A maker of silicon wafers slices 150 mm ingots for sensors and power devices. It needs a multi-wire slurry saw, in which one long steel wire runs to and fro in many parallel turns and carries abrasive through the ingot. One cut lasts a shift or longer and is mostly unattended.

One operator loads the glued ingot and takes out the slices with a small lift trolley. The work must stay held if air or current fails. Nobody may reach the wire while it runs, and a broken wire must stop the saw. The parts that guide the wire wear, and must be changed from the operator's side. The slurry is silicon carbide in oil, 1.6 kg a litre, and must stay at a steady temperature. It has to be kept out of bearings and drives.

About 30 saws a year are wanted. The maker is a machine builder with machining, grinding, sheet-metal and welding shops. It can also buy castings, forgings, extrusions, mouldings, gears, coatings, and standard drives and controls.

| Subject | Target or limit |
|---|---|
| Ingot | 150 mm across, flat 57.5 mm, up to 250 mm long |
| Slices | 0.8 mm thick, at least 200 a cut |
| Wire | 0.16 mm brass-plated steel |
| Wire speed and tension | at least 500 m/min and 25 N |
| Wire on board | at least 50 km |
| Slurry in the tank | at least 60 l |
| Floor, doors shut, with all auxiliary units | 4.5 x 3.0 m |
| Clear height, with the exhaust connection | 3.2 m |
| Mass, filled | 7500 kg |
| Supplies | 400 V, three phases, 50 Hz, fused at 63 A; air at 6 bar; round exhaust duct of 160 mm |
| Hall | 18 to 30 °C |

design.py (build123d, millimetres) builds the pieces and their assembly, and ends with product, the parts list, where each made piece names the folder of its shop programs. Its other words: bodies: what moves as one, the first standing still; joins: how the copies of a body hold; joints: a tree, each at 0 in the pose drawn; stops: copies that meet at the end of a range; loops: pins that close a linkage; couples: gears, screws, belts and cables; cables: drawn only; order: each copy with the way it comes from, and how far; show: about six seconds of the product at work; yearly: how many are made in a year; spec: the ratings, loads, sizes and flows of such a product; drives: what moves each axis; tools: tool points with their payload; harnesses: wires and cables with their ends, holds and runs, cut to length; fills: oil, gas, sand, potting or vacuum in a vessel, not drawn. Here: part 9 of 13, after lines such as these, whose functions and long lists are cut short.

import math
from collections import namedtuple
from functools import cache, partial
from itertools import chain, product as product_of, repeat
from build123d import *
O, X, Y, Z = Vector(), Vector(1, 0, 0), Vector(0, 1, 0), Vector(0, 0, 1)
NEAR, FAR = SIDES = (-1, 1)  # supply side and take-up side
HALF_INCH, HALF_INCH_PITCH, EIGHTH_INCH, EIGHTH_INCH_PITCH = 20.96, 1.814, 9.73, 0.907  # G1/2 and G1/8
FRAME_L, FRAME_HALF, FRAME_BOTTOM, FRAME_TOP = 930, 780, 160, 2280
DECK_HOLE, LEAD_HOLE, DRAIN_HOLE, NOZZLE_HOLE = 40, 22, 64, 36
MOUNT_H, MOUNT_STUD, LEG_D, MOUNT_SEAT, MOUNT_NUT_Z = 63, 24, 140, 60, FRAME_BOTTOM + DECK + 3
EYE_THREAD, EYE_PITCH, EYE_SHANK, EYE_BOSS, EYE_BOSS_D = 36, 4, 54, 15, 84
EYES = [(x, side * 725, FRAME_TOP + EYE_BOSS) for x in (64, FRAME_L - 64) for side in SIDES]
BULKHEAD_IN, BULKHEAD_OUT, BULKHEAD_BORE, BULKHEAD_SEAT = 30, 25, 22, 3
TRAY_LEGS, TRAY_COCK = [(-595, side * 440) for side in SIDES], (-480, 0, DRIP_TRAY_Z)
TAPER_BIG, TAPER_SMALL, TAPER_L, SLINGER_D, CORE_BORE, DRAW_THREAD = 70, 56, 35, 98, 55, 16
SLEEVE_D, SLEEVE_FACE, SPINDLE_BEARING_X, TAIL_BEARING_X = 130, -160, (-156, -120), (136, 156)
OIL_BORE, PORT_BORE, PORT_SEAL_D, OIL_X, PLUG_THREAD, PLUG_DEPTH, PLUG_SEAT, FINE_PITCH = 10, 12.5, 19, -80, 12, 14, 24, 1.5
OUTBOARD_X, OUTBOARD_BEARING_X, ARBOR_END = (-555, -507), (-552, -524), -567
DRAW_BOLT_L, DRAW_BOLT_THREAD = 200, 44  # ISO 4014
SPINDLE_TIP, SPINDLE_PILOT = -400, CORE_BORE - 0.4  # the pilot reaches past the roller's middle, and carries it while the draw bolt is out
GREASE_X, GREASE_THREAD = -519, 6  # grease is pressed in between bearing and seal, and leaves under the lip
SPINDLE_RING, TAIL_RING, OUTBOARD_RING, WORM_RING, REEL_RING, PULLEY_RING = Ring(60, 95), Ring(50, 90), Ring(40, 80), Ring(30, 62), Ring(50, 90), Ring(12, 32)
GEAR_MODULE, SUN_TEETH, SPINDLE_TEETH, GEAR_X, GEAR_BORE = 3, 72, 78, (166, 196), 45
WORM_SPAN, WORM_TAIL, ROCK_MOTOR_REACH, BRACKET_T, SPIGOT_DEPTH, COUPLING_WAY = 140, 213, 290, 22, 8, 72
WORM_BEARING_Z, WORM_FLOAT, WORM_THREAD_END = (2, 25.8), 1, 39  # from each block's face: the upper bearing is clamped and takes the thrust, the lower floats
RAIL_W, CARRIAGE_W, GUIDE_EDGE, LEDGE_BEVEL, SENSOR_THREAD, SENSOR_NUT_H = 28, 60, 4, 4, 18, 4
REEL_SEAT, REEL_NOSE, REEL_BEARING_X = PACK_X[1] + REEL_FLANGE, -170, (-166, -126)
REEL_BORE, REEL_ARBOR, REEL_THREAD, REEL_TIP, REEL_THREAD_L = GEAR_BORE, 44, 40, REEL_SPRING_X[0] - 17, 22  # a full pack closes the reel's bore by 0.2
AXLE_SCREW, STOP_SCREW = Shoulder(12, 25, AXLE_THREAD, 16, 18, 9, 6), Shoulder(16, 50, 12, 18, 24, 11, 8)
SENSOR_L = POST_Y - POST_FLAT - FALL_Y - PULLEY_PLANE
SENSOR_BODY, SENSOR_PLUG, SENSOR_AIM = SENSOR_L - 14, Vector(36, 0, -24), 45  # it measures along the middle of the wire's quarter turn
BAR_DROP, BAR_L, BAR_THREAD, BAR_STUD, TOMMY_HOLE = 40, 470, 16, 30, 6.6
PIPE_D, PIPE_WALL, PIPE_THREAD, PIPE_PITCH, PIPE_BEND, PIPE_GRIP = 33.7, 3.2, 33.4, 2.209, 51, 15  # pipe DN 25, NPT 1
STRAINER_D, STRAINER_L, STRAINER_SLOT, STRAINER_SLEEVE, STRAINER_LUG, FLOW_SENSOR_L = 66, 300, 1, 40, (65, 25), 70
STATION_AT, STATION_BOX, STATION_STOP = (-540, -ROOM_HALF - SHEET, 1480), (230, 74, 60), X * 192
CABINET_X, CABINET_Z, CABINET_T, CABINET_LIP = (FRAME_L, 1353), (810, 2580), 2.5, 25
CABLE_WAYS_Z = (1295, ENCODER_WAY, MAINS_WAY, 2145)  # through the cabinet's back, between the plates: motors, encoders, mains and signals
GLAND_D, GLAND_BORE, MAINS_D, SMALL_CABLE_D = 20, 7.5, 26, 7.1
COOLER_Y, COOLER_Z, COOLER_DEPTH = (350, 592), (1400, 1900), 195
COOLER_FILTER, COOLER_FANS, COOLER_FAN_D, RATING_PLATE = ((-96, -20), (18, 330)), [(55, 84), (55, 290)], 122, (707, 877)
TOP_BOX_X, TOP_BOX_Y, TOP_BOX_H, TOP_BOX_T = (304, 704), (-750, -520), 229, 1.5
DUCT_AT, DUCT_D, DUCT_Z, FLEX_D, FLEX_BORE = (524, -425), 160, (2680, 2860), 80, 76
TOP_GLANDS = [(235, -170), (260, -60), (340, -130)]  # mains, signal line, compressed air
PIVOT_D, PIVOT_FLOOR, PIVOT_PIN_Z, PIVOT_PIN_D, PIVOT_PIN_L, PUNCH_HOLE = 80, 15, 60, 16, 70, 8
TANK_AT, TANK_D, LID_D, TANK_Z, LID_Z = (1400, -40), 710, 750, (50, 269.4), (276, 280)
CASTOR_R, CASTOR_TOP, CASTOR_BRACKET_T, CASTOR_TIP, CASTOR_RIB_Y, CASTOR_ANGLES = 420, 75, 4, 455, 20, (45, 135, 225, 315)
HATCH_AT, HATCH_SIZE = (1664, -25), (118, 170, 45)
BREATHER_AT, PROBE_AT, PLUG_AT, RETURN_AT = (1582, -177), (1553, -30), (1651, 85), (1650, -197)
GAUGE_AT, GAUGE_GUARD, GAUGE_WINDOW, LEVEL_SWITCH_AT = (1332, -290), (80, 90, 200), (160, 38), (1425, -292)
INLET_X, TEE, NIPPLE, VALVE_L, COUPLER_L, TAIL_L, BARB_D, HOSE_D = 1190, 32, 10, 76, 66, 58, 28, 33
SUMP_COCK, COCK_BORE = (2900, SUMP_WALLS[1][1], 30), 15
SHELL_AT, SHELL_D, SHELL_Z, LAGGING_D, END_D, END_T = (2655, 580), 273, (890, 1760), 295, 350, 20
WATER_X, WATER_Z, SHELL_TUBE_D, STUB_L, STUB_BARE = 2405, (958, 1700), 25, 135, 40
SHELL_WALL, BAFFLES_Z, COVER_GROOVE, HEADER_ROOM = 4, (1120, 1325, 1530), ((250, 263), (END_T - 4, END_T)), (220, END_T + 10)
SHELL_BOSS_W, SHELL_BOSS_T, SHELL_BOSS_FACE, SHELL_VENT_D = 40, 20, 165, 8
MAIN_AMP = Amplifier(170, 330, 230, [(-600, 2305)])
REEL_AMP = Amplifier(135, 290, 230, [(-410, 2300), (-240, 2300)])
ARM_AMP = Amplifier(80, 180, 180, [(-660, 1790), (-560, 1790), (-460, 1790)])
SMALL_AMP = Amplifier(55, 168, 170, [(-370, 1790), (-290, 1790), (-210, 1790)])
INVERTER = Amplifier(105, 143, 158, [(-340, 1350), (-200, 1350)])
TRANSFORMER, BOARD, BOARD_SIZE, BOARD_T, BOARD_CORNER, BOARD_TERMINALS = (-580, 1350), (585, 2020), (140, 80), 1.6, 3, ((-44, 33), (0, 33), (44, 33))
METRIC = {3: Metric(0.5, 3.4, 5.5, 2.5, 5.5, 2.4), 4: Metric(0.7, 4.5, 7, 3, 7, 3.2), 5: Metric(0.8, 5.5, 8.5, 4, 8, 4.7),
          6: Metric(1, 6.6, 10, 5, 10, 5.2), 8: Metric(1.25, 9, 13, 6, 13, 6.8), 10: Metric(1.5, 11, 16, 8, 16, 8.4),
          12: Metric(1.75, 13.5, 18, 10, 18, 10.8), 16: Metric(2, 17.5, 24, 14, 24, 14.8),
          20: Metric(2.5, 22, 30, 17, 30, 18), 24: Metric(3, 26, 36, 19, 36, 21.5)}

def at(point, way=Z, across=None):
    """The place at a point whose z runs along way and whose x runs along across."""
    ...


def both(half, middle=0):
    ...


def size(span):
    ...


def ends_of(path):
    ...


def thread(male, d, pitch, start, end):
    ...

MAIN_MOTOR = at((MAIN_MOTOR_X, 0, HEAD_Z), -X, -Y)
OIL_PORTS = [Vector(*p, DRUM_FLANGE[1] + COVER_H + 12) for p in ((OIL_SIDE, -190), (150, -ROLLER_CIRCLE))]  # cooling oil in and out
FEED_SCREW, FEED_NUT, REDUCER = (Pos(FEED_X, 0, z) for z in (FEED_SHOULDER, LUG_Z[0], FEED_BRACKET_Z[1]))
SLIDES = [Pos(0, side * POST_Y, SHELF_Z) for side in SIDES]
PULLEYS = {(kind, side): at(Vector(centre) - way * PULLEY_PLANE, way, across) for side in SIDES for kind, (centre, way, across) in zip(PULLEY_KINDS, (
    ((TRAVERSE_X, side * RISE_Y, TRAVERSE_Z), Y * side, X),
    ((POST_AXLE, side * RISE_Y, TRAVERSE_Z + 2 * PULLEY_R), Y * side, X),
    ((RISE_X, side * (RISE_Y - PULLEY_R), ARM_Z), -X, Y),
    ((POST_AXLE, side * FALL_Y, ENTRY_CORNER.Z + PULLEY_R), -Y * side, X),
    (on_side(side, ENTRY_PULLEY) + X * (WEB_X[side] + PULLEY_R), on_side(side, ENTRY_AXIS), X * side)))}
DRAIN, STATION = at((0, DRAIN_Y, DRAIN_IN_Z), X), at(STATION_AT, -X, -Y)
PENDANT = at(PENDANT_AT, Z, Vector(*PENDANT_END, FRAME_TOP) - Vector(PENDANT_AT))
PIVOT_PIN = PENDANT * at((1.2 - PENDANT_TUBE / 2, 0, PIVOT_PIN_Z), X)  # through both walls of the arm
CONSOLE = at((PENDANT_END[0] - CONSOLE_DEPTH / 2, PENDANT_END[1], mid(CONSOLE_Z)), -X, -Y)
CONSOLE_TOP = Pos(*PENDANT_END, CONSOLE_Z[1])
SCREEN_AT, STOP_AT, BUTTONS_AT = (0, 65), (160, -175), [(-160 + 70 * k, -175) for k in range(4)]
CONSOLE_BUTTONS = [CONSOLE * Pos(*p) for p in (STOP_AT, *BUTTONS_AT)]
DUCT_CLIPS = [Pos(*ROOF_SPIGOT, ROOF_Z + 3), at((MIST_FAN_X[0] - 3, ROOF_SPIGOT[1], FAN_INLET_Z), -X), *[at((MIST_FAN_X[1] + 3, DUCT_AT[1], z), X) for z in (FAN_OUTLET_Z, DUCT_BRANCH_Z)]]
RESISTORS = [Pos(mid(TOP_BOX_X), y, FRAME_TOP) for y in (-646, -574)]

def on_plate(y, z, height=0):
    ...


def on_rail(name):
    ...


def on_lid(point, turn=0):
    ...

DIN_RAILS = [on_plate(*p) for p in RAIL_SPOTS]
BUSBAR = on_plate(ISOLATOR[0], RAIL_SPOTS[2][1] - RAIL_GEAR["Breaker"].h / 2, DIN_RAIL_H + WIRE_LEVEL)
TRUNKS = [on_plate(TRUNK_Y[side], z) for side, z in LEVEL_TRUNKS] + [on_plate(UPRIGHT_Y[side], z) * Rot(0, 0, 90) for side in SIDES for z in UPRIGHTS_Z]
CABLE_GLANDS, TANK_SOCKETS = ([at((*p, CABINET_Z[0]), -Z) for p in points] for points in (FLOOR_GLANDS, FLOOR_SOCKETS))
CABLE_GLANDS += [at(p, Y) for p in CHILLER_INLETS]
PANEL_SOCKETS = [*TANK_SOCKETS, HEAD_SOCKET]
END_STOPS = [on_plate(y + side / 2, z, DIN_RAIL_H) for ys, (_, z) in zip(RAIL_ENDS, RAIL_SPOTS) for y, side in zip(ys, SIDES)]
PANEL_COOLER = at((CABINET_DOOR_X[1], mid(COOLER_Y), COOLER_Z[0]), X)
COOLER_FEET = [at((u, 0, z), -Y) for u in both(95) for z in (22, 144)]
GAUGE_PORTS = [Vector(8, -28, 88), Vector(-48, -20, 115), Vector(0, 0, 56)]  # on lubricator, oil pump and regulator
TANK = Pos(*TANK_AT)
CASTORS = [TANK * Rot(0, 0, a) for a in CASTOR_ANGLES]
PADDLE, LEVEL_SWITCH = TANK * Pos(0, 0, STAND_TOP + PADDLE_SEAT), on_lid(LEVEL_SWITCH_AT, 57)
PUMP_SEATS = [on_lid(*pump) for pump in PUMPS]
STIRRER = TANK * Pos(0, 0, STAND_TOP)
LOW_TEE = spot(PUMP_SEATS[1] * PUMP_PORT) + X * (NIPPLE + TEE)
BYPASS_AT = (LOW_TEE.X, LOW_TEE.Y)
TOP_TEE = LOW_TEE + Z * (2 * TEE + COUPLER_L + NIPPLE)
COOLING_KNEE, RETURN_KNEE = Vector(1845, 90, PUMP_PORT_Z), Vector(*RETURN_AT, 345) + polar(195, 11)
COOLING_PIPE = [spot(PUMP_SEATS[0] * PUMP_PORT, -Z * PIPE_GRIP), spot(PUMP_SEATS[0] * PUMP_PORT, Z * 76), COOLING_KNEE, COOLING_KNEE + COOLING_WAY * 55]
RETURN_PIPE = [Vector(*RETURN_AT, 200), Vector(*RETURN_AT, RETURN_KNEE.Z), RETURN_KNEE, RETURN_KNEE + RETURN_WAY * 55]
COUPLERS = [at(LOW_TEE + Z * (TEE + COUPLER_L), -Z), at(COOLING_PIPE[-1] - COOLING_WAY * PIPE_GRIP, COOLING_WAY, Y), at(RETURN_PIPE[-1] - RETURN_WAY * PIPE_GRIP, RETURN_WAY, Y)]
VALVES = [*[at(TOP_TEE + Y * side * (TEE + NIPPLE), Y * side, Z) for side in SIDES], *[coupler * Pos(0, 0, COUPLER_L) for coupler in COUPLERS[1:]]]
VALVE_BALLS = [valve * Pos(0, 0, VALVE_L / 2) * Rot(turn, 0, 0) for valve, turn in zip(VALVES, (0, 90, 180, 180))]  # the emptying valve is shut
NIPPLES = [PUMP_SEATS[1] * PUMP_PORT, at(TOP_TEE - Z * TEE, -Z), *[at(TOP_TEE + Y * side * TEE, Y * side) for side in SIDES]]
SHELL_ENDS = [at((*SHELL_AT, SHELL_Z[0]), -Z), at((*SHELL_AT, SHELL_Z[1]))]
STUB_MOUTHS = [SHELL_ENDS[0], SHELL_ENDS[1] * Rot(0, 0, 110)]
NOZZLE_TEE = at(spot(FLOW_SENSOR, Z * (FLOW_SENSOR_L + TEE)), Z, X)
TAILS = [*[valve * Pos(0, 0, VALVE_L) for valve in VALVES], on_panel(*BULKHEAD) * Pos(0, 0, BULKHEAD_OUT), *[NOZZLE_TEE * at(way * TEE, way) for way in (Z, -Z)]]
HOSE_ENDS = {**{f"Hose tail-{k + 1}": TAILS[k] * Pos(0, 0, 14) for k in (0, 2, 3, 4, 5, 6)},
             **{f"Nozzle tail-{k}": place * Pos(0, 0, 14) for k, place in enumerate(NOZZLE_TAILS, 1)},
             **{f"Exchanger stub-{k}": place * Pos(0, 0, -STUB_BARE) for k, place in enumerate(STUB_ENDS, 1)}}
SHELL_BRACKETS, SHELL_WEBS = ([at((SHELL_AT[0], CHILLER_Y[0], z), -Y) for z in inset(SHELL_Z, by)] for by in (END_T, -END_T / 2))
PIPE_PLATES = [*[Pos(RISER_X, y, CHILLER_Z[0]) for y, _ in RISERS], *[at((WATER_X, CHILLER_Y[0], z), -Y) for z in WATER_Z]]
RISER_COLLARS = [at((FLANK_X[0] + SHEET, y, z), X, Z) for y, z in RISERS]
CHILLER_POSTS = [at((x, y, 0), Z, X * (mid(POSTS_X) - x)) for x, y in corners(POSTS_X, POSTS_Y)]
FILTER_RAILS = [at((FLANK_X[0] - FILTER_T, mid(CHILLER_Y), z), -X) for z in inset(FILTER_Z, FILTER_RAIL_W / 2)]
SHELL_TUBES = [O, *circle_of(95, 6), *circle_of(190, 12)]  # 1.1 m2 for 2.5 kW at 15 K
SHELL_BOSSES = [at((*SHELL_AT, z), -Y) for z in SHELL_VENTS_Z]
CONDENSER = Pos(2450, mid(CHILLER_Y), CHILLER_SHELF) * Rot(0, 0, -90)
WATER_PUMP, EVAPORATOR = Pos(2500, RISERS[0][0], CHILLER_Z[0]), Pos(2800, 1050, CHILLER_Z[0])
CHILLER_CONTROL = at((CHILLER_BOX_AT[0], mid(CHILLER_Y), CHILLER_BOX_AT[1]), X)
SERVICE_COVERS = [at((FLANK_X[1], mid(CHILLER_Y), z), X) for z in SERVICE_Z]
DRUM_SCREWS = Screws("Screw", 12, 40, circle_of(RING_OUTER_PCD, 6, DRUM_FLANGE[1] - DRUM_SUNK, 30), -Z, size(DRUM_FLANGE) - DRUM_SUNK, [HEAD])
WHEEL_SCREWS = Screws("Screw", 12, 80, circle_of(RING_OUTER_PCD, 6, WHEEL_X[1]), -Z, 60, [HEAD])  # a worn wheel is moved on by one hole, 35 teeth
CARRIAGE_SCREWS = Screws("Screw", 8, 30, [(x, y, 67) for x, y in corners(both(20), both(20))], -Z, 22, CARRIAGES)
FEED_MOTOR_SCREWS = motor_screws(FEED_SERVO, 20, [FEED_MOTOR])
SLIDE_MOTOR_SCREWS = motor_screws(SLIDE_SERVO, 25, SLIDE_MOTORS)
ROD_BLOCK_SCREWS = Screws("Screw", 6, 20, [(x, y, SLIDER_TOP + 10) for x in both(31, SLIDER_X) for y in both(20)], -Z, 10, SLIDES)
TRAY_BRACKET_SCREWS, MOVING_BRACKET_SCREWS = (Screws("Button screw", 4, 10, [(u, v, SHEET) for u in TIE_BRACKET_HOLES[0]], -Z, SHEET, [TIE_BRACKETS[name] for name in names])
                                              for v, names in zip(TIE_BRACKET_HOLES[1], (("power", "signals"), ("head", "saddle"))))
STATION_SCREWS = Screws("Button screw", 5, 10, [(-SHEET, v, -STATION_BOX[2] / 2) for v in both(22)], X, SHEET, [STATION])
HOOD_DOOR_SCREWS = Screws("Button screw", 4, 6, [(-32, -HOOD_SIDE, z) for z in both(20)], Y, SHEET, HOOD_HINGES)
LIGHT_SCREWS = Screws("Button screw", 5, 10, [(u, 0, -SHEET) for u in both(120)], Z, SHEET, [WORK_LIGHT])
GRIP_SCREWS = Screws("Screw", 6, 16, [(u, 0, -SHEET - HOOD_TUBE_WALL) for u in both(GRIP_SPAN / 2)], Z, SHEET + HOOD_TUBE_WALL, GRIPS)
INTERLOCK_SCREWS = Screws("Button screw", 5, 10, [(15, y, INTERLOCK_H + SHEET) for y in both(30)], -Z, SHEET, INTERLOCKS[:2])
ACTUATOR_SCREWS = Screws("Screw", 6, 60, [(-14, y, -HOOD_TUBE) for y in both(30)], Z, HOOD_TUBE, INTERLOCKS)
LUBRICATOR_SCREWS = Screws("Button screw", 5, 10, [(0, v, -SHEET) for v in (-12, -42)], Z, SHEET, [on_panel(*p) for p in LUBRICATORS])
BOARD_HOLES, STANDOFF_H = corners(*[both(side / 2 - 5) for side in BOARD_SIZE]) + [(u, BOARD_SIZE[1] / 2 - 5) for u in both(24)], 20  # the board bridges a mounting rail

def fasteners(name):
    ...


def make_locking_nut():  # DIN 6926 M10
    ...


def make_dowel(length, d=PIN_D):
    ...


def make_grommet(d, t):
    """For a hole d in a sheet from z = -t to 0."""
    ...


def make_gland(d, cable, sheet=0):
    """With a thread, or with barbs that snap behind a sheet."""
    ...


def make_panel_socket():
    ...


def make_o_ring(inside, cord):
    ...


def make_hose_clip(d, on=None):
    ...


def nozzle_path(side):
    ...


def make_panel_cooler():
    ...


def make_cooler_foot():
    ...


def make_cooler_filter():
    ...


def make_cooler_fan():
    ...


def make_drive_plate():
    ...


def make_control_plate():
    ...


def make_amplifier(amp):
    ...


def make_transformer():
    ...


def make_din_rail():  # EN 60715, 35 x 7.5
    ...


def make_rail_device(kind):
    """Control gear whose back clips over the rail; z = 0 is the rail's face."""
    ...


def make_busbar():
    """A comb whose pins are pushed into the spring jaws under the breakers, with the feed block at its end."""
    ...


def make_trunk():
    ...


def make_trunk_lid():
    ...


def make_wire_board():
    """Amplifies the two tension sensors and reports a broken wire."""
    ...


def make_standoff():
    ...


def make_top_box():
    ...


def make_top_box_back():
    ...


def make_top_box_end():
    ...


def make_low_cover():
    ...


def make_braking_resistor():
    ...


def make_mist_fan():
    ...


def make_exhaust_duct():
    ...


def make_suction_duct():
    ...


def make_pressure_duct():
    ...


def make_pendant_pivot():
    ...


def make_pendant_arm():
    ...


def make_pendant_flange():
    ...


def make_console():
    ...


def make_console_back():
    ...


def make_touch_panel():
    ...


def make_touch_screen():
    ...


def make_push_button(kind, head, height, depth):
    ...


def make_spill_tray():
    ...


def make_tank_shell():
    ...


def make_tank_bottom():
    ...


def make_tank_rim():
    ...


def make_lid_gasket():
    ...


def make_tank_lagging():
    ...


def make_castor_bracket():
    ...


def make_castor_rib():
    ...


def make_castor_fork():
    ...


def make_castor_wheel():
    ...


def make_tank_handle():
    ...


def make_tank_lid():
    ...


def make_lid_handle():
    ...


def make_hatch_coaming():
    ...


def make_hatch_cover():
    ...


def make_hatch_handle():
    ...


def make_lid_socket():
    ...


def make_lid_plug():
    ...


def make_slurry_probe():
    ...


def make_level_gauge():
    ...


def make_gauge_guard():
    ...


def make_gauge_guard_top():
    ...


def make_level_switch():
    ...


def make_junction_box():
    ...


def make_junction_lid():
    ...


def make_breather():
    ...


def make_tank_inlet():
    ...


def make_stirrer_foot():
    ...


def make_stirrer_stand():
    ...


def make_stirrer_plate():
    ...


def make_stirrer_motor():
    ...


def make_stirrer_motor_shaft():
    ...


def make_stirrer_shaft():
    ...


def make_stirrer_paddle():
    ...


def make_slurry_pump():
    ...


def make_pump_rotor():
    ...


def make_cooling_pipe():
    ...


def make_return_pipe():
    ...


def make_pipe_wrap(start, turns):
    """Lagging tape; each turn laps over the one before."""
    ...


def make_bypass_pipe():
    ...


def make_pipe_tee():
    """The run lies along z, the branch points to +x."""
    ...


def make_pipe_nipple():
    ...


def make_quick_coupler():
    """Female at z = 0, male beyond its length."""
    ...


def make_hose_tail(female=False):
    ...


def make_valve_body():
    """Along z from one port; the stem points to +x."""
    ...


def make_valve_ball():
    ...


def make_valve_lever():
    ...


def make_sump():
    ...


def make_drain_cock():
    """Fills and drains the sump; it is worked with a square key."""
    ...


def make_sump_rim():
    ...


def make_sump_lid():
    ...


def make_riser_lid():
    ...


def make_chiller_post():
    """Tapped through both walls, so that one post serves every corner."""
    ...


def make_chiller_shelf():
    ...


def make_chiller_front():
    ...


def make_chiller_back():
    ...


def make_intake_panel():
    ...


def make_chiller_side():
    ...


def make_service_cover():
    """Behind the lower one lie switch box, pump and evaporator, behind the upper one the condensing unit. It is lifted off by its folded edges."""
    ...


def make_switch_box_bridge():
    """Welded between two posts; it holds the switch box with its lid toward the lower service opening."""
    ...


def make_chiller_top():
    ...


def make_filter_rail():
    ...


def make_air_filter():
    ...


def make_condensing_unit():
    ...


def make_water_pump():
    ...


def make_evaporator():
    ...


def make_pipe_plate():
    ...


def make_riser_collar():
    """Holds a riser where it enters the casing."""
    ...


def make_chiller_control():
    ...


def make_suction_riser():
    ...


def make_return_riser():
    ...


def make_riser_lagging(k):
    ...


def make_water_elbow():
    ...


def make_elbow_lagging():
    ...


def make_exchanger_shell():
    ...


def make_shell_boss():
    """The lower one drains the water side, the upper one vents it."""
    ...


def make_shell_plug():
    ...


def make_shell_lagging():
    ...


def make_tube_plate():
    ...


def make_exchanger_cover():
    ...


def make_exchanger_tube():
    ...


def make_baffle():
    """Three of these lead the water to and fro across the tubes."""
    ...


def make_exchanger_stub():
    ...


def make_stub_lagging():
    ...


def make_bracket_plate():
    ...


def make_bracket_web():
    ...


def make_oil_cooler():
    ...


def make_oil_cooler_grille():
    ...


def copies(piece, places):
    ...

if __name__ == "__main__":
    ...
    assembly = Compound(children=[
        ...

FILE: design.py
        PANEL_COOLER * make_panel_cooler(),  # Panel cooler-1
        PANEL_COOLER * make_cooler_filter(),  # Cooler filter-1
        *copies(make_cooler_fan(), [PANEL_COOLER * Pos(*p, COOLER_DEPTH) for p in COOLER_FANS]),  # Cooler fan
        *copies(make_cooler_foot(), [PANEL_COOLER * p for p in COOLER_FEET]),  # Cooler foot
        *copies(make_grommet(84, CABINET_T), [at((FRAME_L + CABINET_T, 0, z), X) for z in CABLE_WAYS_Z]),  # Cable way grommet
        *copies(make_gland(GLAND_D, GLAND_BORE, 3), CABLE_GLANDS),  # Cable gland
        *copies(make_panel_socket(), PANEL_SOCKETS),  # Panel socket
        make_drive_plate(),  # Drive plate-1
        make_control_plate(),  # Control plate-1
        *copies(make_amplifier(MAIN_AMP), [on_plate(*p) for p in MAIN_AMP.spots]),  # Main amplifier
        *copies(make_amplifier(REEL_AMP), [on_plate(*p) for p in REEL_AMP.spots]),  # Reel amplifier
        *copies(make_amplifier(ARM_AMP), [on_plate(*p) for p in ARM_AMP.spots]),  # Arm amplifier

        *copies(make_amplifier(SMALL_AMP), [on_plate(*p) for p in SMALL_AMP.spots]),  # Small amplifier
        *copies(make_amplifier(INVERTER), [on_plate(*p) for p in INVERTER.spots]),  # Inverter
        on_plate(*TRANSFORMER) * make_transformer(),  # Transformer-1
        *copies(make_din_rail(), DIN_RAILS),  # Din rail
        *copies(make_trunk(), TRUNKS),  # Trunk
        *copies(make_trunk_lid(), TRUNKS),  # Trunk lid
        *copies(make_rail_device("Terminal row"), on_rail("Terminal row")),  # Terminal row
        *copies(make_rail_device("Breaker"), on_rail("Breaker")),  # Breaker
        *copies(make_rail_device("Contactor"), on_rail("Contactor")),  # Contactor
        *copies(make_rail_device("Power supply"), on_rail("Power supply")),  # Power supply
        *copies(make_rail_device("Controller"), on_rail("Controller")),  # Controller
        *copies(make_rail_device("Safety relay"), on_rail("Safety relay")),  # Safety relay
        *copies(make_rail_device("Sensor terminals"), on_rail("Sensor terminals")),  # Sensor terminals
        *copies(make_rail_device("End stop"), END_STOPS),  # End stop
        BUSBAR * make_busbar(),  # Busbar-1
        on_plate(*BOARD, STANDOFF_H) * make_wire_board(),  # Wire board-1
        *copies(make_standoff(), [on_plate(*BOARD) * Pos(*p) for p in BOARD_HOLES]),  # Standoff
        # Top of the frame and pendant
        make_top_box(),  # Top box-1
        make_top_box_back(),  # Top box back-1
        *copies(make_top_box_end(), [Pos(TOP_BOX_X[0], 0), Pos(TOP_BOX_X[1] - TOP_BOX_T, 0)]),  # Top box end
        make_low_cover(),  # Low cover-1
        *copies(make_braking_resistor(), RESISTORS),  # Braking resistor
        make_mist_fan(),  # Mist fan-1
        Pos(*DUCT_AT) * make_exhaust_duct(),  # Exhaust duct-1
        make_suction_duct(),  # Suction duct-1
        make_pressure_duct(),  # Pressure duct-1
        *copies(make_hose_clip(FLEX_D), DUCT_CLIPS),  # Duct clip
        *copies(make_gland(DECK_HOLE, MAINS_D), [Pos(*p, FRAME_TOP) for p in TOP_GLANDS]),  # Top gland
        PENDANT * make_pendant_pivot(),  # Pendant pivot-1
        make_pendant_arm(),  # Pendant arm-1
        PIVOT_PIN * make_dowel(PIVOT_PIN_L, PIVOT_PIN_D),  # Pivot pin-1
        CONSOLE_TOP * make_pendant_flange(),  # Pendant flange-1
        CONSOLE * make_console(),  # Console-1
        CONSOLE * make_console_back(),  # Console back-1
        CONSOLE * Pos(*SCREEN_AT) * make_touch_panel(),  # Touch panel-1
        CONSOLE * Pos(*SCREEN_AT) * make_touch_screen(),  # Touch screen-1
        *copies(make_push_button("Stop button", 40, 34, STATION_BOX[2]), [CONSOLE_BUTTONS[0], STATION * Pos(STATION_STOP)]),  # Stop button
        *copies(make_push_button("Push button", 24, 17, 45), CONSOLE_BUTTONS[1:]),  # Push button
        # Slurry tank
        make_spill_tray(),  # Spill tray-1
        TANK * make_tank_shell(),  # Tank shell-1
        TANK * make_tank_bottom(),  # Tank bottom-1
        TANK * make_tank_rim(),  # Tank rim-1
        TANK * make_lid_gasket(),  # Lid gasket-1
        *copies(make_tank_lagging(), [p * Rot(0, 0, 9.5) for p in CASTORS]),  # Tank lagging
        *copies(make_castor_bracket(), CASTORS),  # Castor bracket
        *copies(make_castor_rib(), [p * Pos(0, y) for p in CASTORS for y in both(CASTOR_RIB_Y)]),  # Castor rib
        *copies(make_castor_fork(), CASTORS),  # Castor fork
        *copies(make_castor_wheel(), CASTORS),  # Castor wheel
        *copies(make_locking_nut(), [*[p * Pos(CASTOR_R, 0, CASTOR_TOP + CASTOR_BRACKET_T) for p in CASTORS], PADDLE * at(-Z * 3, -Z)]),  # Locking nut
        *copies(make_locking_nut(), [PULLEYS["sensor", side] * Pos(0, 0, -SENSOR_L) for side in SIDES]),  # Locking nut
        TANK * make_tank_handle(),  # Tank handle-1
        make_tank_lid(),  # Tank lid-1
        *copies(make_lid_handle(), [on_lid(TANK_AT, turn) for turn in (0, 90)]),  # Lid handle
        *copies(make_hatch_coaming(), [on_lid(HATCH_AT, turn) for turn in (0, 180)]),  # Hatch coaming
        on_lid(HATCH_AT) * make_hatch_cover(),  # Hatch cover-1
        on_lid(HATCH_AT) * Pos(0, 0, HATCH_SIZE[2]) * make_hatch_handle(),  # Hatch handle-1
        *copies(make_lid_socket(), [on_lid(p) for p in (PROBE_AT, PLUG_AT, GAUGE_AT)]),  # Lid socket
        on_lid(PROBE_AT) * make_slurry_probe(),  # Slurry probe-1
        on_lid(PLUG_AT) * make_lid_plug(),  # Lid plug-1
        on_lid(GAUGE_AT) * make_level_gauge(),  # Level gauge-1
        on_lid(GAUGE_AT) * make_gauge_guard(),  # Gauge guard-1
        on_lid(GAUGE_AT) * make_gauge_guard_top(),  # Gauge guard top-1
        LEVEL_SWITCH * make_level_switch(),  # Level switch-1
        make_junction_box(),  # Junction box-1
        make_junction_lid(),  # Junction lid-1
        on_lid(BREATHER_AT) * make_breather(),  # Breather-1
        make_tank_inlet(),  # Tank inlet-1
        STIRRER * make_stirrer_foot(),  # Stirrer foot-1
        STIRRER * make_stirrer_stand(),  # Stirrer stand-1
        STIRRER * make_stirrer_plate(),  # Stirrer plate-1
        STIRRER * make_stirrer_motor(),  # Stirrer motor-1
        STIRRER * make_stirrer_motor_shaft(),  # Stirrer motor shaft-1
        STIRRER * make_stirrer_shaft(),  # Stirrer shaft-1
        PADDLE * make_stirrer_paddle(),  # Stirrer paddle-1
        *copies(make_slurry_pump(), PUMP_SEATS),  # Slurry pump
        *copies(make_pump_rotor(), PUMP_SEATS),  # Pump rotor
        make_cooling_pipe(),  # Cooling pipe-1
        make_return_pipe(),  # Return pipe-1
        at(COOLING_KNEE, COOLING_PIPE[1] - COOLING_KNEE) * make_pipe_wrap(35, 21),  # Long pipe wrap-1
        at(RETURN_KNEE, RETURN_PIPE[1] - RETURN_KNEE) * make_pipe_wrap(17, 5),  # Short pipe wrap-1
        at(LOW_TEE - Z * TEE, -Z) * make_bypass_pipe(),  # Bypass pipe-1
        on_lid(BYPASS_AT) * make_grommet(22, size(LID_Z)),  # Bypass grommet-1
        *copies(make_pipe_tee(), [at(LOW_TEE, Z, -X), at(TOP_TEE, Y, -Z), NOZZLE_TEE]),  # Pipe tee
        *copies(make_pipe_nipple(), NIPPLES),  # Pipe nipple
        *copies(make_quick_coupler(), COUPLERS),  # Quick coupler
        *copies(make_hose_tail(), TAILS),  # Hose tail
        *copies(make_hose_clip(HOSE_D, BARB_D), [end * Pos(0, 0, 4) for end in HOSE_ENDS.values()]),  # Hose clip
        *copies(make_valve_body(), VALVES),  # Valve body
        *copies(make_valve_ball(), VALVE_BALLS),  # Valve ball
        *copies(make_valve_lever(), [VALVE_BALLS[0], *VALVE_BALLS[2:]]),  # Valve lever
        # Water chiller, heat exchanger and oil cooler
        make_sump(),  # Sump-1
        make_sump_rim(),  # Sump rim-1
        *copies(make_drain_cock(), [at(SUMP_COCK, Y), at(TRAY_COCK, -Z, Y)]),  # Drain cock
        make_sump_lid(),  # Sump lid-1
        make_riser_lid(),  # Riser lid-1
        *copies(make_chiller_post(), CHILLER_POSTS),  # Chiller post
        make_chiller_shelf(),  # Chiller shelf-1
        make_chiller_front(),  # Chiller front-1
        make_chiller_back(),  # Chiller back-1
        make_intake_panel(),  # Intake panel-1
        make_chiller_side(),  # Chiller side-1
        *copies(make_service_cover(), SERVICE_COVERS),  # Service cover
        make_switch_box_bridge(),  # Switch box bridge-1
        make_chiller_top(),  # Chiller top-1
        *copies(make_filter_rail(), FILTER_RAILS),  # Filter rail
        make_air_filter(),  # Air filter-1
        CONDENSER * make_condensing_unit(),  # Condensing unit-1
        WATER_PUMP * make_water_pump(),  # Water pump-1
        EVAPORATOR * make_evaporator(),  # Evaporator-1
        *copies(make_pipe_plate(), PIPE_PLATES),  # Pipe plate
        *copies(make_riser_collar(), RISER_COLLARS),  # Riser collar
        CHILLER_CONTROL * make_chiller_control(),  # Chiller control-1
        make_suction_riser(),  # Suction riser-1
        make_return_riser(),  # Return riser-1
        make_riser_lagging(0),  # Suction lagging-1
        make_riser_lagging(1),  # Return lagging-1
        *copies(make_water_elbow(), [Pos(0, 0, z) for z in WATER_Z]),  # Water elbow
        *copies(make_elbow_lagging(), [Pos(0, 0, z) for z in WATER_Z]),  # Elbow lagging
        Pos(*SHELL_AT) * make_exchanger_shell(),  # Exchanger shell-1
        *copies(make_shell_boss(), SHELL_BOSSES),  # Shell boss
        *copies(make_shell_plug(), [p * Pos(0, 0, SHELL_BOSS_FACE) for p in SHELL_BOSSES]),  # Shell plug
        Pos(*SHELL_AT) * make_shell_lagging(),  # Shell lagging-1
        *copies(make_exchanger_tube(), [Pos(*SHELL_AT) * Pos(p) for p in SHELL_TUBES]),  # Exchanger tube
        *copies(make_baffle(), [Pos(*SHELL_AT, z) * Rot(0, 0, 180 * k) for k, z in enumerate(BAFFLES_Z)]),  # Baffle
        *copies(make_tube_plate(), SHELL_ENDS),  # Tube plate
        *copies(make_o_ring(250, 5), [p * Pos(0, 0, END_T - 2) for p in SHELL_ENDS]),  # Cover seal
        *copies(make_exchanger_cover(), SHELL_ENDS),  # Exchanger cover
        *copies(make_exchanger_stub(), STUB_MOUTHS),  # Exchanger stub
        *copies(make_stub_lagging(), STUB_MOUTHS),  # Stub lagging
        *copies(make_bracket_plate(), SHELL_BRACKETS),  # Bracket plate
        *copies(make_bracket_web(), SHELL_WEBS),  # Bracket web
        make_oil_cooler(),  # Oil cooler-1
        make_oil_cooler_grille(),  # Oil cooler grille-1
        # Screws and nuts
        *fasteners("Bolt M10x16"),  # Bolt M10x16
        *fasteners("Bolt M12x45"),  # Bolt M12x45
        *fasteners("Bolt M12x50"),  # Bolt M12x50
        *fasteners("Button screw M3x6"),  # Button screw M3x6
        *fasteners("Button screw M4x6"),  # Button screw M4x6
        *fasteners("Button screw M4x10"),  # Button screw M4x10
        *fasteners("Button screw M5x10"),  # Button screw M5x10
        *fasteners("Button screw M8x16"),  # Button screw M8x16
        *fasteners("Button screw M8x30"),  # Button screw M8x30
        *fasteners("Nut M12"),  # Nut M12
        *fasteners("Screw M4x16"),  # Screw M4x16
        *fasteners("Screw M5x25"),  # Screw M5x25
        *fasteners("Screw M6x10"),  # Screw M6x10
        *fasteners("Screw M6x16"),  # Screw M6x16
        *fasteners("Screw M6x20"),  # Screw M6x20
        *fasteners("Screw M6x60"),  # Screw M6x60
        *fasteners("Screw M8x30"),  # Screw M8x30
        *fasteners("Screw M10x25"),  # Screw M10x25
        *fasteners("Screw M10x40"),  # Screw M10x40
        *fasteners("Screw M12x40"),  # Screw M12x40
        *fasteners("Screw M12x80"),  # Screw M12x80
        *fasteners("Screw M20x45"),  # Screw M20x45
        *fasteners("Set screw M8x10"),  # Set screw M8x10
    ])


# ---------------------------------------------------------------- Pieces

IRON, STEEL, ALLOY, C45, BEARING = "cast iron GJL-300", "mild steel S235", "alloy steel 42CrMo4", "steel C45", "bearing steel 100Cr6"
STAINLESS, ALU, DC01 = "stainless steel 304", "aluminium 6061-T6", "steel DC01"
NAVY, GREY, CREAM, CHROMATE, BLACK = "#242936 paint", "#9aa0a4 paint", "#decca9 paint", "#b5a45e zinc steel", "black paint"
BLACKED, URETHANE, GEAR_GREY, LAGGING, CHILLER_PAINT = "blackened steel", "#c98a2b plastic", "#d4d5d2 plastic", "black rubber", "#cfc79f paint"

SLEWING = "crossed roller slewing bearing 672 x 816 x 56"
WORM_BEARING, TAIL_BEARING, PULLEY_BEARING = "double row ball bearing 3206 2RS, 30 x 62 x 23.8", "ball bearing 6210, 50 x 90 x 20", "double row ball bearing 3201 2RS, 12 x 32 x 16"
SPINDLE_BEARING, REEL_BEARING = (f"matched pair of spindle ball bearings {pair}" for pair in ("7012, 60 x 95 x 36", "7210, 50 x 90 x 40"))
OUTBOARD_BEARING = "sealed spherical roller bearing BS2-2208 2RS, 40 x 80 x 28"  # C = 96 kN: 75,000 hours under 7 kN at 1320 rpm
MAIN_UNIT = "servo motor, flange 180, 400 V 7.5 kW, 47.75 N m, 1500 rpm, with encoder"
REEL_UNIT = "servo motor, flange 180, 400 V 4.4 kW, 28 N m, 1500 to 3000 rpm, with encoder"
ROCK_UNIT = "servo motor, flange 130, 400 V 1.5 kW, 7.16 N m, 2000 rpm, with encoder, plain shaft"
ARM_UNIT = "servo motor, flange 130, 400 V 2 kW, 9.55 N m, 2000 rpm, with encoder, keyed shaft"
FEED_UNIT = "servo motor, flange 80, 230 V 750 W, 2.39 N m, 3000 rpm, with encoder and brake"
TRAVERSE_UNIT = "servo motor, flange 60, 230 V 200 W, 0.64 N m, 3000 rpm, with encoder"
FEED_GUIDE, BALL_SCREW, SCREW_SUPPORT = "linear guide size 30, rail 560, two carriages with wipers", "ball screw 32 x 5 with flanged nut", "fixed bearing unit FK25 with lock nut"
REDUCER_UNIT, CYLINDER_UNIT = "planetary gearbox 90 with clamp hub, ratio 20", "air cylinder 63 x 60 with eye, clevis, a spring of 300 to 640 N that draws the rod in, and a pilot-operated check valve in each port"
SLIDE_UNIT = "ball screw slide 86 with clamp coupling, urethane end buffers and two inductive limit sensors on an M12 plug, lead 5, stroke 210"
HOOD_HINGE, CABINET_HINGE = "concealed corner hinge 75", "butt hinge 62"
TOWER_UNIT, SCREEN_UNIT = "signal tower 50, three LED lamps, 24 V 4 W", "touch panel 15 inch, screwed from behind, 24 V 30 W"
GUARD_LOCK = "coded safety door switch with guard locking, spring to lock, solenoid to release, 24 V 6 W"
BREAKER_UNIT = "moulded-case breaker 3-pole 63 A 400 V with rotary drive and shaft"
LUBRICATOR_UNIT, LUBE_UNIT = "oil mist lubricator G1/4", "central lubrication pump 1.8 l with timer, 230 V 25 W"
ISOLATOR_UNIT, COOLER_UNIT = "door-coupled rotary handle with detents, lockable", "panel air conditioner, 400 W of cooling, 230 V 250 W"
STIRRER_UNIT, PUMP_UNIT = "gear motor 90, 230 V 90 W, 100 rpm", "immersion slurry pump 60 l/min with motor, 400 V 400 W, 2800 rpm"
VALVE_UNIT, OIL_COOLER_UNIT = "ball valve NPT 1 with PTFE seats", "spindle oil cooler 10 l/min, 400 V 900 W"
LID_THREAD = thread(True, HALF_INCH, HALF_INCH_PITCH, Z * 8, Z * 22)  # G1/2


def made(material, finish, **more):
    return {"material": material, "finish": finish, **more}


def bought(name, material, finish, grams, **more):
    return {"bought": name, "material": material, "finish": finish, "grams": grams, **more}


def axial_thread(male, d, pitch, start, length):
    return thread(male, d, pitch, Z * start, Z * (start + length))


def pipe_thread(male, start, way):  # NPT 1
    return thread(male, PIPE_THREAD, PIPE_PITCH, start, start + way * PIPE_GRIP)


def threaded_ends(path):
    return [pipe_thread(True, end, (inner - end).normalized()) for end, inner in ends_of(path)]


def gauge_port(point):  # G1/8
    return thread(False, EIGHTH_INCH, EIGHTH_INCH_PITCH, point, point - Z * 10)


PIECES = {
    # Frame
    "Frame": made(IRON, NAVY, threads=[thread(False, EYE_THREAD, EYE_PITCH, eye, Vector(eye) - Z * (EYE_SHANK + 8)) for eye in EYES]),
    "Deck bush": bought("push-in rubber cable bush 40", "rubber NBR", "black rubber", 14),
    "Lead bush": bought("slit push-in rubber cable bush 22", "rubber NBR", "black rubber", 7),
    "Cable tray": made(DC01, "zinc steel"),
    "Machine mount": bought("machine mount 200, stud M24, 3000 kg", STEEL, "dark grey paint", 6600, threads=[thread(True, MOUNT_STUD, 3, Z * MOUNT_H, Z * 250)]),
    "Eye bolt": bought("eye bolt DIN580 M36, 4600 kg, steel C15E, zinc-plated", STEEL, CHROMATE, 2395, threads=[thread(True, EYE_THREAD, EYE_PITCH, O, -Z * EYE_SHANK)]),
    "Mount nut": {"bought": "ISO4032 M24"},
    # Rocking head
    "Slewing inner ring": bought(SLEWING, ALLOY, "steel", 29000),
    "Slewing outer ring": bought(SLEWING, ALLOY, "steel", 31000, threads=DRUM_SCREWS.threads() + WHEEL_SCREWS.threads()),
    "Drum seal": bought("shaft seal 660 x 700 x 18, NBR", "rubber NBR", "black rubber", 1100),
    "Drum": made(IRON, GREY),
    "Drum V-ring": bought("V-ring seal for shaft 660, NBR", "rubber NBR", "black rubber", 600),
    "Catch tray": made(STAINLESS, "stainless steel"),
    "Break bar": bought("insulated rod electrode 8 x 355, flange with sealed spigot 16, M8 plug, 24 V", STAINLESS, "stainless steel", 250),
    "Worm wheel": made("bronze CuSn12", "bronze"),
    "Worm": made("case-hardening steel 16MnCr5", "steel", threads=[axial_thread(True, WORM_RING.bore, FINE_PITCH, -WORM_SPAN - WORM_THREAD_END, WORM_THREAD_END - WORM_BEARING_Z[1] - 1)]),
    "Worm retainer": made(STEEL, BLACKED),

    "Worm lock nut": bought("precision lock nut M30 x 1.5, 45 x 12, radial screws", C45, BLACKED, 75, threads=[axial_thread(False, WORM_RING.bore, FINE_PITCH, 0, 12)]),
    "Worm bearing inner": bought(WORM_BEARING, BEARING, "steel", 105),
    "Worm bearing outer": bought(WORM_BEARING, BEARING, "steel", 185),
    "Worm block": made(STEEL, BLACKED),
    "Worm guard": made("galvanised steel DX51D", "zinc steel"),
    "Mist nozzle": bought("oil mist nozzle M5, push-in for tube 6", "brass C360", "nickel", 8, threads=[thread(True, 5, 0.8, O, -Z * 4)]),
    "Oil tray": made(STAINLESS, "stainless steel"),
    "Rock motor bracket": made(STEEL, BLACKED),
    "Rock coupling": bought("bellows coupling with clamp hubs, 60 N m, 66 x 83, bores 22", ALU, "aluminium", 560),
    "Rock motor case": bought(ROCK_UNIT, ALU, BLACK, 5829),
    "Rock motor shaft": bought(ROCK_UNIT, C45, "steel", 690),
    "Spindle sleeve": made(C45, "nickel"),
    "Front sleeve seal": {"bought": "ORING 126x4", "material": "rubber NBR"},
    "Sleeve seal": {"bought": "ORING 123x4", "material": "rubber NBR"},
    "Spindle cap": made(STAINLESS, "stainless steel"),
    "Spindle": made(ALLOY, "steel", threads=[axial_thread(False, DRAW_THREAD, 2, SPINDLE_TIP, 36), axial_thread(True, SPINDLE_RING.bore, 2, SPINDLE_BEARING_X[1] + 1, 17),
                                             axial_thread(True, 40, FINE_PITCH, GEAR_X[1] + 2.5, 13.5)]),
    "Spindle bearing inner": bought(SPINDLE_BEARING, BEARING, "steel", 300),
    "Spindle bearing outer": bought(SPINDLE_BEARING, BEARING, "steel", 520),
    "Spindle lock nut": bought("precision lock nut M60 x 2, 80 x 16, radial screws", C45, BLACKED, 260, threads=[thread(False, 60, 2, O, Z * 16)]),
    "Tail bearing inner": bought(TAIL_BEARING, BEARING, "steel", 170),
    "Tail bearing outer": bought(TAIL_BEARING, BEARING, "steel", 290),
    "Parallel key": bought("parallel key DIN6885 A 14 x 9 x 32", C45, "steel", 29),
    "Spindle gear": made(ALLOY, "steel"),
    "Lock nut": bought("precision lock nut M40 x 1.5, 58 x 14, radial screws", C45, BLACKED, 140, threads=[thread(False, 40, 1.5, O, Z * 14)]),
    "Sun gear": made(ALLOY, "steel"),
    "Gear cover": made(IRON, GREY, threads=[thread(False, HALF_INCH, HALF_INCH_PITCH, port, port - Z * 18) for port in OIL_PORTS]),
    "Oil nipple": bought("adapter G1/2 with swaged swivel end for hose 13", STEEL, "zinc steel", 190, threads=[axial_thread(True, HALF_INCH, HALF_INCH_PITCH, 0, -14)]),
    "Mist lance": bought("oil mist spray nozzle G1/8 with swivel lance 6 x 98, push-in for tube 6", "brass C360", "nickel", 35, threads=[axial_thread(True, EIGHTH_INCH, EIGHTH_INCH_PITCH, 0, -8)]),
    "Oil plug": bought("taper screw plug DIN906 M12x1.5, steel, hexagon socket 6", STEEL, "zinc steel", 7, threads=[thread(True, PLUG_THREAD, FINE_PITCH, O, -Z * 10)]),
    "Port seal": {"bought": "ORING 14x2.5", "material": "rubber NBR"},
    "Bow sensor": bought("eddy-current distance sensor, rod 20 x 340, side face, flange with sealed spigot 16, M8 plug, 24 V, 0 to 10 V", STAINLESS, "stainless steel", 510),
    "Main motor case": bought(MAIN_UNIT, ALU, BLACK, 26100, threads=MOVING_BRACKET_SCREWS.threads(MAIN_MOTOR)),
    "Main motor shaft": bought(MAIN_UNIT, C45, "steel", 3900),
    "Roller core": made(C45, "nickel"),
    "Roller coat": made("cast polyurethane", URETHANE),
    "Arbor": made(ALLOY, "nickel", threads=[axial_thread(True, OUTBOARD_RING.bore, FINE_PITCH, ARBOR_END, 14)]),
    "Draw bolt": bought("hexagon bolt ISO 4014 M16 x 200, class 10.9", ALLOY, BLACKED, 350,
                        threads=[axial_thread(True, DRAW_THREAD, METRIC[DRAW_THREAD].pitch, ARBOR_END + DRAW_BOLT_L, -DRAW_BOLT_THREAD)]),
    "Outboard bearing inner": bought(OUTBOARD_BEARING, BEARING, "steel", 270),
    "Outboard bearing outer": bought(OUTBOARD_BEARING, BEARING, "steel", 470),
    "Outboard cap": made(STAINLESS, "stainless steel"),
    "Outboard plate": made("structural steel S355", "nickel"),
    "Grease nipple": bought("grease nipple DIN71412 A M6", STAINLESS, "stainless steel", 3, threads=[axial_thread(True, GREASE_THREAD, 1, 0, -5.5)]),
    "Tie bar": made(C45, "nickel"),
    # Feed and work clamp
    "Feed rail": bought(FEED_GUIDE, BEARING, "steel", 2500),
    "Feed carriage": bought(FEED_GUIDE, BEARING, "steel", 880, threads=CARRIAGE_SCREWS.threads()),
    "Saddle": made(IRON, GREY),
    "Oil distributor": bought("piston distributor for oil, five outlets of 0.1 cm3, tube 4", ALU, "aluminium", 90),
    "Feed screw": bought(BALL_SCREW, BEARING, "steel", 2400, threads=[thread(True, 25, 1.5, Z * 47, Z * 65)]),
    "Feed nut": bought(BALL_SCREW, BEARING, "steel", 619),
    "Screw support": bought(SCREW_SUPPORT, C45, BLACKED, 960),
    "Screw support rings": bought(SCREW_SUPPORT, BEARING, "steel", 164, threads=[thread(False, 25, 1.5, Z * 47, Z * 61)]),
    "Feed bracket": made(STEEL, GREY),
    "Feed coupling": bought("bellows coupling with clamp hubs, 60 N m, 66 x 83, bores 20 and 22", ALU, "aluminium", 560),
    "Reducer case": bought(REDUCER_UNIT, C45, "grey paint", 3608, threads=FEED_MOTOR_SCREWS.threads(REDUCER)),
    "Reducer output": bought(REDUCER_UNIT, C45, "steel", 290),
    "Reducer input": bought(REDUCER_UNIT, C45, "steel", 230),
    "Feed motor case": bought(FEED_UNIT, ALU, BLACK, 2506),
    "Feed motor shaft": bought(FEED_UNIT, C45, "steel", 374),
    "Position sensor": bought("inductive sensor M18 x 1, long barrel, 24 V", "brass C360", "nickel", 90, threads=[thread(True, SENSOR_THREAD, 1, O, Z * 80)]),
    "Sensor nut": bought("flat lock nut M18 x 1", "brass C360", "nickel", 8, threads=[axial_thread(False, SENSOR_THREAD, 1, 0, SENSOR_NUT_H)]),
    "Feed stop": made(STAINLESS, "stainless steel", threads=[axial_thread(True, 10, 1.5, -16, 13)]),
    "Feed buffer": bought("rubber buffer 20 x 15, stud M6", "rubber NR", "black rubber", 12, threads=[thread(True, 6, 1, O, -Z * 10)]),
    "Way cover": made(STAINLESS, "stainless steel"),
    "Way apron": made(STAINLESS, "stainless steel"),
    "Upper apron": made(STAINLESS, "stainless steel"),
    "Top way cover": made(STAINLESS, "stainless steel"),
    "Table": made(ALLOY, BLACKED),  # nitrided
    "Block stop": made(ALLOY, BLACKED),  # nitrided
    "Mounting block": made("stainless steel 420", "stainless steel"),  # hardened
    "Block handle": made(STAINLESS, "stainless steel"),
    "Beam": bought("slicing beam 250 x 57.5 x 25, filled epoxy", "cast epoxy", "#d8d2b8 plastic", 650),
    "Ingot": bought("silicon ingot 150 x 250", "crystal silicon", "#4b5058 paint", 10200),
    "Clamp bracket": made(STAINLESS, "stainless steel"),
    "Clamp arm": made(ALLOY, BLACKED),  # nitrided
    "Clamp cylinder": bought(CYLINDER_UNIT, STAINLESS, "stainless steel", 1900),
    "Clamp rod": bought(CYLINDER_UNIT, STAINLESS, "chrome", 530),
    "Clamp pin": {"bought": "ISO2338 10x40"},
    "Dowel pin": {"bought": "ISO2338 10x32"},
    "Clamp valve": bought("solenoid valve 5/3, centre exhausted, G1/8, 24 V 2 W", ALU, "aluminium", 300),
    # Reels, traversers, tension arms and pulleys
    "Reel housing": made(C45, "nickel"),
    "Reel cap": made(STAINLESS, "stainless steel"),
    "Reel seal": bought("shaft seal 60 x 80 x 8, NBR", "rubber NBR", "black rubber", 26),
    "Reel spindle": made(ALLOY, "steel", threads=[axial_thread(True, REEL_RING.bore, FINE_PITCH, REEL_BEARING_X[1] + 1, 15), axial_thread(True, REEL_THREAD, FINE_PITCH, REEL_TIP, REEL_THREAD_L)]),
    "Reel bearing inner": bought(REEL_BEARING, BEARING, "steel", 340),
    "Reel bearing outer": bought(REEL_BEARING, BEARING, "steel", 600),
    "Reel lock nut": bought("precision lock nut M50 x 1.5, 70 x 14, radial screws", C45, BLACKED, 190, threads=[thread(False, 50, 1.5, O, Z * 14)]),
    "Reel coupling": bought("bellows coupling with clamp hubs, 150 N m, 82 x 94, bores 35", ALU, "aluminium", 1100),
    "Reel motor case": bought(REEL_UNIT, ALU, BLACK, 15660),
    "Reel motor shaft": bought(REEL_UNIT, C45, "steel", 2340),
    "Turntable": made(C45, "nickel"),
    "Reel": made(ALLOY, BLACKED),
    "Reel cone": made(C45, "nickel"),
    "Reel spring": bought("disc spring DIN 2093 B 80, 80 x 41 x 3, free height 5.3", "spring steel", BLACKED, 87),
    "Wire pack": bought("saw wire 0.16, brass plated, 60 km", "spring steel", "brass", 9500),
    "Slide body": bought(SLIDE_UNIT, C45, BLACKED, 4650, threads=SLIDE_MOTOR_SCREWS.threads(SLIDES[0])),
    "Slider": bought(SLIDE_UNIT, BEARING, "steel", 1200, threads=ROD_BLOCK_SCREWS.threads()),
    "Slide screw": bought(SLIDE_UNIT, BEARING, "steel", 575),
    "Slide motor case": bought(TRAVERSE_UNIT, ALU, BLACK, 783),
    "Slide motor shaft": bought(TRAVERSE_UNIT, C45, "steel", 117),
    "Rod block": made(ALU, "aluminium"),
    "Traverse rod": made(STAINLESS, "stainless steel"),
    "Rod wiper": bought("rod wiper 30 x 40 x 7, NBR", "rubber NBR", "black rubber", 5),
    "Pulley post": made(STAINLESS, "stainless steel"),
    "Guide bar": made(STAINLESS, "stainless steel", threads=[axial_thread(True, BAR_THREAD, METRIC[BAR_THREAD].pitch, 5, BAR_STUD - 5)]),
    "Bar clamp": made(ALU, "aluminium"),
    "Tension sensor": bought("radial force sensor 100 N, 2 mV/V", STAINLESS, "stainless steel", 350, threads=[thread(True, 10, 1.5, -Z * SENSOR_BODY, -Z * (SENSOR_L + 16)), thread(False, 10, 1.5, O, -Z * 19)]),
    "Arm motor case": bought(ARM_UNIT, ALU, BLACK, 7200),
    "Arm motor shaft": bought(ARM_UNIT, C45, "steel", 800),
    "Arm hub": made(STAINLESS, "stainless steel"),
    "Hub seal": bought("shaft seal 50 x 68 x 8, NBR", "rubber NBR", "black rubber", 20),
    "Tension arm": made(ALU, "aluminium"),
    "Arm stop": bought("polyurethane sleeve 32 x 16 x 50, 80 Shore A", "rubber PU", URETHANE, 36),
    "Stop screw": bought("shoulder screw 16 x 50, M12, ISO 7379", ALLOY, BLACKED, 128, threads=[axial_thread(True, STOP_SCREW.thread, 1.75, 0, -STOP_SCREW.reach)]),
    "Pulley hub": made(ALU, "aluminium", set=True),
    "Pulley rim": made("rubber PU", URETHANE),
    "Pulley bearing inner": bought(PULLEY_BEARING, BEARING, "steel", 18),
    "Pulley bearing outer": bought(PULLEY_BEARING, BEARING, "steel", 40),
    "Pulley spacer": bought("spacer sleeve 12 x 18 x 9", STAINLESS, "stainless steel", 10),
    "Shoulder screw": bought("shoulder screw 12 x 25, M10, ISO 7379", ALLOY, BLACKED, 48, threads=[thread(True, 10, 1.5, O, -Z * 16)]),
    # Wet room
    "Pan trough": made(STAINLESS, "stainless steel"),
    "Pan front": made(STAINLESS, "stainless steel"),
    "Pan back": made(STAINLESS, "stainless steel"),
    "Pan gasket": made("rubber NBR", "black rubber"),
    "Pan cradle": made(STAINLESS, "stainless steel"),
    "Pan bracket": made(STAINLESS, "stainless steel"),
    "Pan spigot": made(STAINLESS, "stainless steel"),
    "Drain hose": bought("oil-proof hose 60 x 70", "rubber NBR", "#3d423c plastic", 1300),
    "Drain clip": bought("worm drive hose clip 70", STAINLESS, "stainless steel", 40),
    "Near nozzle": made(STAINLESS, "stainless steel", threads=threaded_ends(nozzle_path(NEAR))),
    "Far nozzle": made(STAINLESS, "stainless steel", threads=threaded_ends(nozzle_path(FAR))),
    "Nozzle tail": bought("hose tail NPT 1 female x 25", STAINLESS, "stainless steel", 210, threads=[pipe_thread(False, O, -Z)]),
    "Nozzle flange": made(STAINLESS, "stainless steel"),
    "Pipe cap": bought("pipe cap NPT 1", STAINLESS, "stainless steel", 130, threads=[pipe_thread(False, O, -Z)]),
    "Near partition": made(STAINLESS, "stainless steel"),
    "Far partition": made(STAINLESS, "stainless steel"),
    "Splash guard": made("PET", "clear"),
    "Guard stud": made(STAINLESS, "stainless steel"),
    "Drain strainer": bought("slotted screen tube 66 x 300, slots 1, with sleeve for a drain 56", STAINLESS, "stainless steel", 720),
    "Flow sensor": bought("in-line thermal flow monitor NPT 1, 24 V 2 W", STAINLESS, "stainless steel", 520, threads=[pipe_thread(False, O, Z), pipe_thread(True, Z * FLOW_SENSOR_L, Z)]),
    "Work station": bought("control station IP67 with two push buttons, 24 V, and a place for a stop button", "PA6-GF30", "yellow plastic", 480,
                           threads=[*STATION_SCREWS.threads(), thread(False, 22, 1.5, STATION_STOP, STATION_STOP - Z * 50)]),
    # Hood
    "Near hood door": made(DC01, CREAM),
    "Far hood door": made(DC01, CREAM),
    "Hood rail": made(STEEL, CREAM),
    "Hood stile": made(STEEL, CREAM),
    "Roof": made(DC01, CREAM),
    "Roof spigot": made(DC01, CREAM),
    "Roof seal": made("rubber NBR", "black rubber"),
    "Drip tray": made(STAINLESS, "stainless steel"),
    "Tray leg": bought("adjustable equipment leg 41, 150 to 180 high, with weld plate 90", STAINLESS, "stainless steel", 620),
    "Door edge seal": bought("self-adhesive NBR D profile 10 x 7, 2 m", "rubber NBR", "black rubber", 120),
    "Window pane": made("PET", "clear"),
    "Glazing strip": bought("NBR glazing profile for sheet 2 and pane 5, 2.5 m", "rubber NBR", "black rubber", 600),
    "Hood seal": bought("self-adhesive NBR lip seal 80 x 2, 2 m", "rubber NBR", "black rubber", 400),
    "Work light": bought("LED machine light 300, IP67, 24 V 8 W", ALU, "white plastic", 380, threads=LIGHT_SCREWS.threads()),
    "Door grip": bought("bow handle 200, M6", ALU, BLACK, 150, threads=GRIP_SCREWS.threads()),
    "Hood hinge leaf": bought(HOOD_HINGE, STEEL, CREAM, 110),
    "Hood hinge flap": bought(HOOD_HINGE, STEEL, CREAM, 100, threads=HOOD_DOOR_SCREWS.threads()),
    "Interlock": bought(GUARD_LOCK, "PA6-GF30", "red plastic", 330, threads=INTERLOCK_SCREWS.threads()),
    "Interlock bolt": bought(GUARD_LOCK, STAINLESS, "stainless steel", 22),
    "Interlock actuator": bought("coded tongue for the guard lock", "zinc", "zinc steel", 370, threads=ACTUATOR_SCREWS.threads()),
    "Tower pole": bought(TOWER_UNIT, "ABS", "ivory plastic", 182),
    "Green lamp": bought(TOWER_UNIT, "PC", "#0c8a5c plastic", 45),
    "Amber lamp": bought(TOWER_UNIT, "PC", "#e08414 plastic", 45),
    "Red lamp": bought(TOWER_UNIT, "PC", "#b81e14 plastic", 45),
    # Service doors and rear panel
    "Near service door": made(DC01, CREAM),
    "Far service door": made(DC01, CREAM),
    "Door spacer": made(STEEL, CREAM),
    "Door gasket": bought("self-adhesive NBR foam strip 8 x 4.5, 3.7 m", "foam", LAGGING, 20),
    "Near hinge leaf": bought("lift-off flag hinge 100, right", STEEL, "zinc steel", 85),
    "Near hinge flap": bought("lift-off flag hinge 100, right", STEEL, CREAM, 45),
    "Far hinge leaf": bought("lift-off flag hinge 100, left", STEEL, "zinc steel", 85),
    "Far hinge flap": bought("lift-off flag hinge 100, left", STEEL, CREAM, 45),
    "Rear panel": made(DC01, CREAM),
    "Blank plate": made(DC01, BLACK),
    "Bulkhead": made(STAINLESS, "stainless steel", threads=[pipe_thread(False, Z * BULKHEAD_OUT, -Z), pipe_thread(True, -Z * BULKHEAD_IN, Z)]),
    "Lubricator body": bought(LUBRICATOR_UNIT, ALU, "#c9c3ae paint", 900, threads=[*LUBRICATOR_SCREWS.threads(), gauge_port(GAUGE_PORTS[0])]),
    "Lubricator dome": bought(LUBRICATOR_UNIT, "PA6", "black plastic", 120),
